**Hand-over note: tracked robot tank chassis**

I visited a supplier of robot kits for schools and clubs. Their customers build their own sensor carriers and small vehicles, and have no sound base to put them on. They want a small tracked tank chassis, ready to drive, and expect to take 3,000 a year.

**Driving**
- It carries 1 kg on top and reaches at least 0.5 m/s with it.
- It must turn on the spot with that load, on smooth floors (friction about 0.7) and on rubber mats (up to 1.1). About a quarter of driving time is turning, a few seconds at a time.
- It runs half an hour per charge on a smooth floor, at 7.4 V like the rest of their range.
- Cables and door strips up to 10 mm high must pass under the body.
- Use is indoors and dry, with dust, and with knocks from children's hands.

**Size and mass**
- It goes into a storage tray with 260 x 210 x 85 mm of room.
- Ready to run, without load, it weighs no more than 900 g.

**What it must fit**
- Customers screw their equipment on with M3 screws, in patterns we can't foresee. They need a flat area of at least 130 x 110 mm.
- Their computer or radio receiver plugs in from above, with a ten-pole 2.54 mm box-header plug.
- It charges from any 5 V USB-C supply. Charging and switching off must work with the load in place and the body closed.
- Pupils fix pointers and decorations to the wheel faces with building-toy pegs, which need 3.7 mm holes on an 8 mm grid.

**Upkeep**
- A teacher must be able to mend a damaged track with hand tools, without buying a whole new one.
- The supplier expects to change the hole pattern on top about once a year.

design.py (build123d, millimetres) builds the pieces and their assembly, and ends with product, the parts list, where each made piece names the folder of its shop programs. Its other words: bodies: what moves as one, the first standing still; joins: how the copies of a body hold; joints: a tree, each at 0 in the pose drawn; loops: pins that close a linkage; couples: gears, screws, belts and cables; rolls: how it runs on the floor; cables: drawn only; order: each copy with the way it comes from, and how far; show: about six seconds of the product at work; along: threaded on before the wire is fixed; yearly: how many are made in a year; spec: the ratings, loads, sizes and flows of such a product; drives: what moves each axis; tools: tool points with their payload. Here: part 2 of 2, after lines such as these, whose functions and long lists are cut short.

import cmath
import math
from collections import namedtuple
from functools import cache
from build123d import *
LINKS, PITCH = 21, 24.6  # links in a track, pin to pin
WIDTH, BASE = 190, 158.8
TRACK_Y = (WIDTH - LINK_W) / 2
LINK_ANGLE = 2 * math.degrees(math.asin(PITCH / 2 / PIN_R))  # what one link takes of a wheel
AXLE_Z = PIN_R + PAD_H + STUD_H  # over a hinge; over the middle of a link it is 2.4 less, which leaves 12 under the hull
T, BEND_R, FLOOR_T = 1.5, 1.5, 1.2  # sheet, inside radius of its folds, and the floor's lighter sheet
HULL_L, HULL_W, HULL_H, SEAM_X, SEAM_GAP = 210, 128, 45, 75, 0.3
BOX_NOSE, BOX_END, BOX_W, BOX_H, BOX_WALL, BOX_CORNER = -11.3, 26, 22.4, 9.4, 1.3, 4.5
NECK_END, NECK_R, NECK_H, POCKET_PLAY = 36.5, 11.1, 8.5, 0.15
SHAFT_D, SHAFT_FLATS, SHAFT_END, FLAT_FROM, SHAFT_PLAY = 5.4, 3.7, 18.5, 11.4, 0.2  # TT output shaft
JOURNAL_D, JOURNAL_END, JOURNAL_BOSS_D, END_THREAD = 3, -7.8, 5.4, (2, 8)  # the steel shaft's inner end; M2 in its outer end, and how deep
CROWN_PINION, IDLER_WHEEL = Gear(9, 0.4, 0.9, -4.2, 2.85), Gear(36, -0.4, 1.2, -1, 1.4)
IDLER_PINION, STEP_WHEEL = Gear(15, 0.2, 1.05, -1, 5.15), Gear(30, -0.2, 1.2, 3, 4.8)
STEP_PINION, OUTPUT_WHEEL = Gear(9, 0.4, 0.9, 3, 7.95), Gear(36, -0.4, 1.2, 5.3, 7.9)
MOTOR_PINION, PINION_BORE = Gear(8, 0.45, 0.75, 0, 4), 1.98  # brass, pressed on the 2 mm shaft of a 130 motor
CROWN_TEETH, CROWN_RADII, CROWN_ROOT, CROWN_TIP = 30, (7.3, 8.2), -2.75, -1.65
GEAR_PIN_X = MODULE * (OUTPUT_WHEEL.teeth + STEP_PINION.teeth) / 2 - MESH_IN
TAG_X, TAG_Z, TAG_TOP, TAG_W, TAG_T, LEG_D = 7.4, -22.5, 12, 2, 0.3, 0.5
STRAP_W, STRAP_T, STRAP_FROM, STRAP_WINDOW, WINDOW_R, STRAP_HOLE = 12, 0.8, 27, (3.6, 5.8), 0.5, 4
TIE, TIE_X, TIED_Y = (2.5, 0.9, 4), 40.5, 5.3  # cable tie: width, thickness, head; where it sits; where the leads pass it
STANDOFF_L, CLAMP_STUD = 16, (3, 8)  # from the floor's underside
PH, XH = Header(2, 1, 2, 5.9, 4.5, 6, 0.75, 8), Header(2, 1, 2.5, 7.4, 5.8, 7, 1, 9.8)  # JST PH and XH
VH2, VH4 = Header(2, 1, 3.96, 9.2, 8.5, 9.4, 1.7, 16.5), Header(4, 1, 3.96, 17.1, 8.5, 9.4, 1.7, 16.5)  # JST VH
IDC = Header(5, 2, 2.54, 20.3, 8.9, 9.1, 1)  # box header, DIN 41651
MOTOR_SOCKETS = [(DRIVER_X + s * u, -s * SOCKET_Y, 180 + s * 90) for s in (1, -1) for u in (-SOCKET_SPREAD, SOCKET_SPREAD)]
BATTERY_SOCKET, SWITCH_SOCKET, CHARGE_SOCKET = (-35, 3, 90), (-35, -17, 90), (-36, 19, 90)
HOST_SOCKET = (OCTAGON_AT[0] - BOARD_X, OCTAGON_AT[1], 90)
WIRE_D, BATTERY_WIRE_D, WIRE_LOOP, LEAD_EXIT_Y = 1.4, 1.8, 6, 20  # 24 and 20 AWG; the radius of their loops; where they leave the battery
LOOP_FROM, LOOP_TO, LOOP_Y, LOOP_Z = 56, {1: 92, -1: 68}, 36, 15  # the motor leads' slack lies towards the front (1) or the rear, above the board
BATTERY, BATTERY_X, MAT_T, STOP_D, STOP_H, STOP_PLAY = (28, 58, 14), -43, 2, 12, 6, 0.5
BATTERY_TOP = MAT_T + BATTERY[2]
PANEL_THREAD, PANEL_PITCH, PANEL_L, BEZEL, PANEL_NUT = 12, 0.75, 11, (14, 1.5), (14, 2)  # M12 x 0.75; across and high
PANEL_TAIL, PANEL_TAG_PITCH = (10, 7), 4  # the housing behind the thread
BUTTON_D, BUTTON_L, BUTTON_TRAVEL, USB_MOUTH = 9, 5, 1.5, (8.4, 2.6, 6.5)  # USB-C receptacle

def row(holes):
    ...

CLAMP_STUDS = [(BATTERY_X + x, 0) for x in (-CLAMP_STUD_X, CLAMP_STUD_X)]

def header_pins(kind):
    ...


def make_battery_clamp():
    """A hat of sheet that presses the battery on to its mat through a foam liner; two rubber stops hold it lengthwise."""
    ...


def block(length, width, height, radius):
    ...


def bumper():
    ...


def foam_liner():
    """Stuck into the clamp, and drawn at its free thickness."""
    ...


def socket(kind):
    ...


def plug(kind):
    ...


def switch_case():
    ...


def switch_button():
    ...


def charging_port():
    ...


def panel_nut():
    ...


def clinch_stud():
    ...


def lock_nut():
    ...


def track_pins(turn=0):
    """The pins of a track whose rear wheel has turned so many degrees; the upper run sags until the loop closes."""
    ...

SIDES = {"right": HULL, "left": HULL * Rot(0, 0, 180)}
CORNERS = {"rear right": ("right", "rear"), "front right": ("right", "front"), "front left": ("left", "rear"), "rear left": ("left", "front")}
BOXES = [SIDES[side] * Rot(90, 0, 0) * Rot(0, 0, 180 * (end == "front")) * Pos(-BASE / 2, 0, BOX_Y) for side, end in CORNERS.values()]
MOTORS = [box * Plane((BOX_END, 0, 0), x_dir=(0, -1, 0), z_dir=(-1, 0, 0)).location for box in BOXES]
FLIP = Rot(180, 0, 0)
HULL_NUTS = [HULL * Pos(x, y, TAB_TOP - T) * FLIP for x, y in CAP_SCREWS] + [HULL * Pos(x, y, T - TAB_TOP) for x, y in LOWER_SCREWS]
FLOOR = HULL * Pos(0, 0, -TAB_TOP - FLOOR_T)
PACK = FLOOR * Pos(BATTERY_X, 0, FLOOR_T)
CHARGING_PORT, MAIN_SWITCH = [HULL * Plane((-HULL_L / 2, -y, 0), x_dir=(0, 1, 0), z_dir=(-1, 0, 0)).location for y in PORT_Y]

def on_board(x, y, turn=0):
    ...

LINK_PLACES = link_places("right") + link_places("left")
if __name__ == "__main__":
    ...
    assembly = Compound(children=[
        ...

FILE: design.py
        on_board(*BATTERY_SOCKET) * socket(VH4),  # Battery socket-1
        on_board(*BATTERY_SOCKET) * plug(VH4),  # Battery plug-1
        on_board(*SWITCH_SOCKET) * socket(VH2),  # Switch socket-1
        on_board(*SWITCH_SOCKET) * plug(VH2),  # Switch plug-1
        on_board(*CHARGE_SOCKET) * socket(PH),  # Charge socket-1
        on_board(*CHARGE_SOCKET) * plug(PH),  # Charge plug-1
        on_board(*HOST_SOCKET) * socket(IDC),  # Host socket-1
        MAIN_SWITCH * switch_case(),  # Main switch-1
        MAIN_SWITCH * switch_button(),  # Main switch button-1
        CHARGING_PORT * charging_port(),  # Charging port-1
        *[place * Pos(0, 0, -T) * FLIP * panel_nut() for place in (MAIN_SWITCH, CHARGING_PORT)],  # Panel nut
        PACK * block(BATTERY[0] + 2, BATTERY[1] + 2 * STOP_PLAY, MAT_T, 1),  # Battery mat-1
        *[PACK * Pos(0, y, 0) * FLIP * bumper() for y in row((2, BATTERY[1] + 2 * STOP_PLAY + STOP_D))],  # Battery stop
        PACK * Pos(0, 0, MAT_T) * block(*BATTERY, 2),  # Battery-1
        PACK * foam_liner(),  # Foam liner-1
        PACK * make_battery_clamp(),  # Battery clamp-1
        *[FLOOR * Pos(x, y) * clinch_stud() for x, y in CLAMP_STUDS],  # Clamp stud
        *[FLOOR * Pos(x, y, FLOOR_T + T) * lock_nut() for x, y in CLAMP_STUDS],  # Clamp nut
    ])


# ---------------------------------------------------------------- product

def made(name, material, finish, **more):
    return {name: {"folder": name.lower().replace(" ", "_"), "material": material, "finish": finish, **more}}


def copies(name, first, count=1):
    return [f"{name}-{first + k}" for k in range(count)]


def spot(place, x=0, y=0, z=0):
    return [round(v, 4) for v in (place * Pos(x, y, z)).position]


def way(place, x=0, y=0, z=0):
    return [round(b - a, 4) for a, b in zip(place.position, (place * Pos(x, y, z)).position)]


def put(names, side=None, travel=30, **more):
    return {"put": [names] if isinstance(names, str) else names, **({"from": side, "travel": travel} if side else {}), **more}


def thread(male, d, pitch, z0, z1):
    return [{"male": male, "d": d, "pitch": pitch, "from": [0, 0, z0], "to": [0, 0, z1]}]


GEARMOTOR = "TT gearmotor 1:120 with steel output shaft and last gears, brushed DC motor 130 in its gearbox, 7.4 V, 200 rpm, 2.2 A stalled"
GEARMOTOR_PARTS = {
    "Gearbox outer half": ("ABS", "#e8cf2a plastic"), "Gearbox inner half": ("ABS", "#e8cf2a plastic"), "Gear pin": ("steel C45", "steel"),
    "Output shaft": ("steel C45", "steel"), "Step gear": ("sintered steel", "steel"), "Idler gear": ("acetal (POM)", "white plastic"),
    "Crown gear": ("acetal (POM)", "white plastic"), "Motor pinion": ("brass C360", "brass"), "Motor can": ("steel DC01", "zinc steel"),
    "Motor brush cap": ("PA6", "#e6dfc8 plastic"), "Motor rotor": ("steel C45", "copper"), "Motor strap": ("PVC", "clear"), "Gearbox screw": ("cold-heading steel C10C", "zinc steel")}
GEARMOTOR_DATA = {"Motor can": {"grams": 10}, "Motor brush cap": {"grams": 1.5}, "Motor rotor": {"grams": 6}, "Motor strap": {"flexible": True},
                  "Output shaft": {"threads": thread(False, END_THREAD[0], 0.4, SHAFT_END, SHAFT_END - END_THREAD[1])}}
PUSH_SWITCH = "latching push-button switch, 12 mm, flat head, 24 V 10 A, with leads"
UP, DOWN, ACROSS, AHEAD, ASTERN = [0, 0, 1], [0, 0, -1], [0, 1, 0], [1, 0, 0], [-1, 0, 0]
bodies, joints, joins, couples, drives, loops = {"hull": ["Deck-1"]}, [], [], [], [], []
# The eight lower clinch nuts are set in the flat blank, the four upper ones by a yoke from the channel's open ends;
# the sheet flows into the knurl and groove of each nut, stud and standoff
order = [put("Deck-1"), put(copies("Hull nut", 5, 8), UP, 4), put(copies("Hull nut", 1, 4), DOWN, 4)]
joins += [[nut, "Deck-1", "press"] for nut in copies("Hull nut", 1, len(HULL_NUTS))]

for n, (corner, box, motor) in enumerate(zip(CORNERS, BOXES, MOTORS), 1):
    out, back = way(box, z=1), way(box, z=-1)
    train = {"wheel": ["Output shaft", "Drive wheel", "Wheel screw, nylon patch"], "step gear": ["Step gear"], "idler gear": ["Idler gear"], "crown gear": ["Crown gear"], "rotor": ["Motor rotor", "Motor pinion"]}
    for (name, pieces), x in zip(train.items(), (0, GEAR_PIN_X, 0, GEAR_PIN_X, BOX_END)):
        bodies[f"{corner} {name}"] = [f"{piece}-{n}" for piece in pieces]
        axis = [v * out[1] for v in way(motor, z=1)] if name == "rotor" else ACROSS
        joints.append({"name": f"{corner} {name}", "type": "hinge", "on": "hull", "moves": f"{corner} {name}", "at": spot(box, x), "axis": axis})
    for follower, driver, ratio, between in (
            ("step gear", "wheel", OUTPUT_WHEEL.teeth / STEP_PINION.teeth, ("Step gear", "Output shaft")),
            ("idler gear", "step gear", STEP_WHEEL.teeth / IDLER_PINION.teeth, ("Idler gear", "Step gear")),
            ("crown gear", "idler gear", IDLER_WHEEL.teeth / CROWN_PINION.teeth, ("Crown gear", "Idler gear")),
            ("rotor", "crown gear", CROWN_TEETH / MOTOR_PINION.teeth, ("Motor pinion", "Crown gear"))):
        couples.append({"follows": f"{corner} {follower}", "drive": f"{corner} {driver}", "ratio": -ratio, "between": [f"{piece}-{n}" for piece in between]})
    drives.append({"joint": f"{corner} wheel", "by": [f"Motor can-{n}", f"Motor rotor-{n}"], "rated": 0.075, "peak": 0.2, "speed": 1200})
    joins += [[f"Motor pinion-{n}", f"Motor rotor-{n}", "press"], [f"Motor strap-{n}", f"Gearbox outer half-{n}", "snap"], [f"Motor strap-{n}", f"Gearbox inner half-{n}", "snap"],
              [f"Cable tie-{n}", f"Motor strap-{n}", "tie"], [f"Motor capacitor-{n}", f"Motor brush cap-{n}", "solder"]]
    unit = [f"{piece}-{n}" for piece in GEARMOTOR_PARTS if piece != "Gearbox screw"] + copies("Gearbox screw", 2 * n - 1, 2)
    order += [
        {"group": f"gearmotor {n}", "steps": [put(unit), put(f"Motor capacitor-{n}", back, 6), put(f"Cable tie-{n}", in_place="tied")]},
        put(f"@gearmotor {n}", path=[[23 * v for v in back], [0, 0, -50]]),
        put(copies("Motor screw", 2 * n - 1, 2), out),
        put(copies("Motor nut", 2 * n - 1, 2), back, 8)]

bodies["switch button"] = ["Main switch button-1"]
joints.append({"name": "main switch", "type": "slide", "on": "hull", "moves": "switch button", "at": spot(MAIN_SWITCH), "axis": AHEAD, "range": [0, BUTTON_TRAVEL]})
order += [
    {"group": "rear cap", "steps": [put("End cap-2"), put(["Main switch-1", "Main switch button-1"], ASTERN), put("Charging port-1", ASTERN), put(copies("Panel nut", 1, 2), AHEAD, 20)]},
    put("End cap-1", AHEAD, 35), put("@rear cap", ASTERN, 35), put(copies("Hull screw, thread lock", 1, 4), UP, 10), put(copies("Lower hull screw, thread lock", 1, 4), DOWN, 10)]

HINGE_RANGE = (-50, 70)  # outward and inward, until two free links meet
RIDE = 3 * LINK_ANGLE  # a link rides on its wheel for so many degrees
RIDERS = {"right": (17, 1), "left": (20, -1)}  # the link that has just come on to a wheel, and the way it goes


def bends(turn):
    """How far each link is folded against the one before it."""
    pins = track_pins(turn)
    return [math.degrees(cmath.phase((pins[k] - pins[k - 1]) / (pins[(k + 1) % LINKS] - pins[k]))) for k in range(LINKS)]


# A track fits either way round; the left one is the right one turned about.
for side, first, wheels in zip(SIDES, (1, LINKS + 1), (1, 3)):
    places, (rider, sense) = LINK_PLACES[first - 1:first - 1 + LINKS], RIDERS[side]
    names = [f"{side} link {k + 1}" for k in range(LINKS)]
    across, out = way(SIDES[side], y=1), way(SIDES[side], y=-1)
    joints.append({"name": f"{side} track", "type": "hinge", "on": "hull", "moves": names[rider], "at": spot(SIDES[side], -BASE / 2, -TRACK_Y), "axis": across, "range": sorted((0, sense * RIDE)), "limp": True})
    for k in [(rider + j) % LINKS for j in range(1, LINKS)]:
        joints.append({"name": names[k], "type": "hinge", "on": names[k - 1], "moves": names[k], "at": spot(places[k], -PITCH / 2), "axis": across, "range": [round(a - bends(0)[k], 1) for a in HINGE_RANGE], "limp": True})
    loops.append({"between": [names[rider - 1], names[rider]], "at": spot(places[rider], -PITCH / 2), "axis": across})
    # Wheels and links lie on their sides in an oval nest, and the pins are pressed in from above, down to their heads
    nest = [put(copies("Drive wheel", wheels, 2))]
    for k, place in enumerate(places):
        link, pin = f"Track link-{first + k}", f"Track pin-{first + k}"
        joins.append([pin, link, "press"])
        nest.append(put(link, way(place, z=1), 12))
        bodies[names[k]] = [link, pin]
    order += [{"group": f"{side} running gear", "steps": nest + [put(copies("Track pin", first, LINKS), out, 32)]},
              put(f"@{side} running gear", out, 15), put(copies("Wheel screw, nylon patch", wheels, 2), out, 25)]

# Before the floor goes on, the gearmotors are slid apart until each upper run sags 3; a spanner reaches their bolts behind the wheels.
# A plug is held by the ramps of its friction lock
PLUGGED = [("Motor", n) for n in range(1, len(CORNERS) + 1)] + [("Battery", 1), ("Switch", 1), ("Charge", 1)]
sockets, plugs = [f"{name} socket-{n}" for name, n in PLUGGED] + ["Host socket-1"], [f"{name} plug-{n}" for name, n in PLUGGED]
clinched = copies("Standoff", 1, 4) + copies("Clamp stud", 1, 2)
joins += [*([piece, "Driver board-1", "solder"] for piece in sockets), *([*both, "press"] for both in zip(plugs, sockets)), *([piece, "Floor plate-1", "press"] for piece in clinched),
          *([piece, "Floor plate-1", "glue"] for piece in ["Battery mat-1"] + copies("Battery stop", 1, 2)), ["Foam liner-1", "Battery clamp-1", "glue"]]
order += [
    {"group": "board", "steps": [put("Driver board-1"), put(sockets, UP, 10)]},
    {"group": "clamp", "steps": [put("Battery clamp-1"), put("Foam liner-1", DOWN)]},
    {"group": "floor", "steps": [
        put("Floor plate-1"), put(clinched, DOWN, 22), put("@board", UP), put(copies("Board screw, thread lock", 1, 4), UP),
        put("Battery mat-1", UP), put(copies("Battery stop", 1, 2), UP), put("Battery-1", UP), put("@clamp", UP), put(copies("Clamp nut", 1, 2), UP, 10), put(plugs, UP, 12)]},
    put("@floor", DOWN, 45), put(copies("Lower hull screw, thread lock", 5, 4), DOWN, 10)]


def pose(turn):
    """Every joint's value once the wheels have turned so many degrees forward."""
    move = {"roll": turn * PITCH / LINK_ANGLE, **{f"{corner} wheel": turn for corner in CORNERS}}
    for side, (rider, sense) in RIDERS.items():
        move[f"{side} track"] = sense * turn
        move |= {f"{side} link {k + 1}": now - then for k, (now, then) in enumerate(zip(bends(sense * turn), bends(0))) if k != rider}
    return {name: round(value, 2) for name, value in move.items()}


STEPS = 12
poses = [pose(RIDE * (STEPS - abs(k)) / STEPS) for k in range(-STEPS, STEPS + 1)]
moves = [{name: value for name, value in now.items() if value != before[name]} for before, now in zip(poses, poses[1:])]
show = [{"move": {"main switch": BUTTON_TRAVEL}, "seconds": 0.3},
        *({"move": move, "seconds": seconds, "steady": True} for seconds in (0.16, 0.07) for move in moves),
        {"move": {"main switch": 0}, "seconds": 0.3}]


def lead(d, colour, *points):
    return {"d": d, "finish": f"{colour} rubber", "through": [["hull", *point] for point in points]}


def into(kind, at, pole, heading):
    """The last bend of a lead that comes along heading and drops into its plug."""
    x, y, top = spot(on_board(*at), header_pins(kind)[pole][0], 0, kind.mated)
    return ([x - heading[0] * WIRE_LOOP, y, top + WIRE_LOOP], heading), ([x, y, top], DOWN)


# Motor, switch and charging leads have slack enough to be plugged in while the floor lies under the hull. It stays shut in use.
cables = []
for box, motor, at in zip(BOXES, MOTORS, MOTOR_SOCKETS):
    end, side = (int(math.copysign(1, v)) for v in spot(box)[:2])
    outward, back = [end, 0, 0], [-end, 0, 0]
    for pole, colour in ((-1, "red"), (1, "black")):
        tag = spot(motor, pole * TAG_X, 1 - TAG_TOP, TAG_Z + TAG_T)
        tied = spot(box, TIE_X, -pole * TIED_Y, -NECK_H - STRAP_T - WIRE_D / 2)
        z = AXLE_Z + LOOP_Z + math.copysign(WIRE_D, tag[2] - AXLE_Z)
        cables.append(lead(WIRE_D, colour, (tag, outward), (tied, outward), ([end * LOOP_FROM, side * LOOP_Y, z], outward),
                           ([end * (LOOP_TO[end] - WIRE_LOOP), side * LOOP_Y, z], outward), ([end * LOOP_TO[end], side * (LOOP_Y - WIRE_LOOP), z], [0, -side, 0]),
                           ([end * (LOOP_TO[end] - WIRE_LOOP), side * (LOOP_Y - 2 * WIRE_LOOP), z], back), *into(XH, at, pole > 0, back)))
for pole, colour in enumerate(("red", "black", "blue", "white")):  # plus, minus, the tap between the cells, thermistor
    x, y, z = spot(PACK, 0, LEAD_EXIT_Y + header_pins(VH4)[pole][0], BATTERY_TOP)
    cables.append(lead(BATTERY_WIRE_D, colour, ([x, y, z], UP), ([x + WIRE_LOOP, y, z + WIRE_LOOP], AHEAD), *into(VH4, BATTERY_SOCKET, pole, AHEAD)))
for part, kind, at, d, colours, bow in ((MAIN_SWITCH, VH2, SWITCH_SOCKET, BATTERY_WIRE_D, ("red", "red"), 22), (CHARGING_PORT, PH, CHARGE_SOCKET, WIRE_D, ("red", "black"), 18)):
    for pole, colour in enumerate(colours):
        tag = spot(part, row((2, PANEL_TAG_PITCH))[pole], 0, -PANEL_L - PANEL_TAIL[1])
        slack = [BATTERY_X - WIRE_LOOP, tag[1] - math.copysign(bow, tag[1]), AXLE_Z + LOOP_Z - 2 * WIRE_D]
        cables.append(lead(d, colour, (tag, AHEAD), (slack, AHEAD), *into(kind, at, pole, AHEAD)))

product = {
    "name": "Tracked robot chassis",
    "yearly": 3000,
    "pieces": {
        **made("Deck", "aluminium 5052-H32", "#2b2d31 paint"),
        **made("End cap", "aluminium 5052-H32", "#2b2d31 paint"),
        **made("Floor plate", "aluminium 5052-H32", "#2b2d31 paint"),
        **made("Drive wheel", "PA6", "#d2301f plastic"),
        **made("Track link", "TPU", "#23262d plastic"),
        **made("Track pin", "cold-heading steel C10C", "zinc steel"),
        **made("Battery clamp", "aluminium 5052-H32", "#2b2d31 paint"),
        **made("Driver board", "FR4", "black plastic"),
        **{name: {"bought": GEARMOTOR, "material": material, "finish": finish, **GEARMOTOR_DATA.get(name, {})} for name, (material, finish) in GEARMOTOR_PARTS.items()},
        "Battery": {"bought": "lithium polymer battery, two cells, 7.4 V, 0.85 Ah, 25 C, with protection board, centre tap and 10k thermistor", "material": "PVC", "finish": "black plastic", "grams": 46},
        "Battery mat": {"bought": "self-adhesive non-slip rubber mat 30 x 59 x 2", "material": "rubber", "finish": "black rubber"},
        "Battery stop": {"bought": "FOOT 12x6"},
        "Foam liner": {"bought": "self-adhesive foam tape 25 x 3", "material": "foam", "finish": "black rubber"},
        "Main switch": {"bought": PUSH_SWITCH, "material": "PA6", "finish": "black plastic", "grams": 4, "threads": thread(True, PANEL_THREAD, PANEL_PITCH, 0, -PANEL_L)},
        "Main switch button": {"bought": PUSH_SWITCH, "material": "PA6", "finish": "#c0281e plastic", "grams": 0.4},
        "Charging port": {"bought": "USB-C panel socket, 12 mm, power only, 5 V 2 A, with 5.1k pull-downs and leads", "material": "PA6", "finish": "black plastic", "grams": 3,
                          "threads": thread(True, PANEL_THREAD, PANEL_PITCH, 0, -PANEL_L)},
        "Panel nut": {"bought": "panel nut M12 x 0.75, 14 across flats", "material": "brass C360", "finish": "chrome", "threads": thread(False, PANEL_THREAD, PANEL_PITCH, 0, PANEL_NUT[1])},
        **{name: {"bought": part, "material": "PA6", "finish": "black plastic"} for name, part in {
            "Motor socket": "JST XH header B2B-XH-A, 3 A", "Motor plug": "JST XH plug XHP-2, 3 A",
            "Battery socket": "JST VH header B4P-VH, 10 A", "Battery plug": "JST VH plug VHR-4N, 10 A",
            "Switch socket": "JST VH header B2P-VH, 10 A", "Switch plug": "JST VH plug VHR-2N, 10 A",
            "Charge socket": "JST PH header B2B-PH-K, 2 A", "Charge plug": "JST PH plug PHR-2, 2 A",
            "Host socket": "box header 2 x 5, 2.54 pitch, 1 A", "Cable tie": "nylon cable tie 2.5 x 100, trimmed"}.items()},
        "Motor capacitor": {"bought": "ceramic suppression capacitor 100 nF 50 V, axial", "material": "copper", "finish": "#d9a441 plastic", "grams": 0.1},
        "Standoff": {"bought": f"STANDOFF M3x{STANDOFF_L}"},
        "Board screw, thread lock": {"bought": "ISO7045 M3x6"},
        "Clamp stud": {"bought": "STUD M3x8"},
        "Clamp nut": {"bought": "ISO10511 M3"},
        "Hull screw, thread lock": {"bought": "ISO7045 M3x6"},
        "Lower hull screw, thread lock": {"bought": "wafer head screw M3 x 6, cross recess, head 6 x 0.8", "material": "bolt steel 23MnB4", "finish": "zinc steel", "threads": thread(True, 3, 0.5, 0, -6)},
        "Hull nut": {"bought": "CLINCH M3"},
        "Motor screw": {"bought": "ISO4017 M3x25"},
        "Motor nut": {"bought": "ISO10511 M3"},
        "Wheel screw, nylon patch": {"bought": "ISO7045 M2x8"},
    },
    "bodies": bodies,
    "joins": joins,
    "joints": joints,
    "loops": loops,
    "couples": couples,
    # Each drive runs free at 24000 rpm / 120 = 200 rpm, which is 0.66 m/s. Its motor has 3.3 ohm and 2.75 mN m/A, and its gears pass 60%:
    # 0.2 N m for each ampere over the idle 0.12, so 0.075 N m at the rated 0.5 A and more than 0.2 at the driver's limit.
    # With the payload a wheel bears 4.4 N. It needs 0.025 N m to run straight, and to spin on the spot 0.08 at a floor friction of 0.7, 0.135 at 1.1.
    # That load and the track's 1.6 N of tension press the rim on to the rubber with 9.4 N, which holds 0.2 N m at a friction of 0.8.
    "drives": drives,
    "rolls": {"along": AHEAD, "wheels": []},
    # Rails
    #   VBAT 7.4 V (8.4 full), up to 21 A: the battery, by four 20 AWG leads (plus, minus, centre tap, thermistor) and the VH plug to J1; fuse F1, 5 A.
    #   VBUS 5 V, 1 A: the charging port, by two 24 AWG leads to J7. The charger U3 gives 0.55 A, balances the cells and reads the thermistor, switch on or off.
    #   VM 7.4 V, 5 A: VBAT behind F1 and the main switch (two 20 AWG leads to J6), which is the stop. It feeds both drivers, and the controller through D2.
    #   5 V, 0.2 A: the regulator on the controller A1, an Arduino Nano, which reads VM on A6 and holds the motors to 7.4 V by their duty.
    # Motors: 0.5 A rated, each on two 24 AWG leads and a 3 A XH plug, with a bridge of its own that limits it to 1.25 A,
    # a resettable fuse that opens in a lasting stall, and a shunt that the controller reads (A0 to A3)
    #   rear right at J2, front right at J3: driver U1, controller pins D9 and D10.
    #   front left at J4, rear left at J5: driver U2, controller pins D3 and D5.
    # Host socket J8, under the octagon, for the receiver, computer or sensors on the deck: serial line with reset (commands and new programs),
    # I2C and two radio-control channels, all at 5 V; 5 V, and VM behind a 0.75 A fuse. The drivers sleep until the controller wakes them (D7).
    # There is no brake, encoder or fan.
    "cables": cables,
    "tools": [{"on": "Deck-1", "at": [-25, 0, AXLE_Z + HULL_H / 2], "payload_kg": 1}],
    "order": order,
    "show": show,
    "spec": {"grams": 700, "size": [230, 190, 70], "volts": 7.4, "run_hours": 0.5,
             "loads": [{"joint": drive["joint"], "newton_metres": drive["peak"]} for drive in drives]},
}
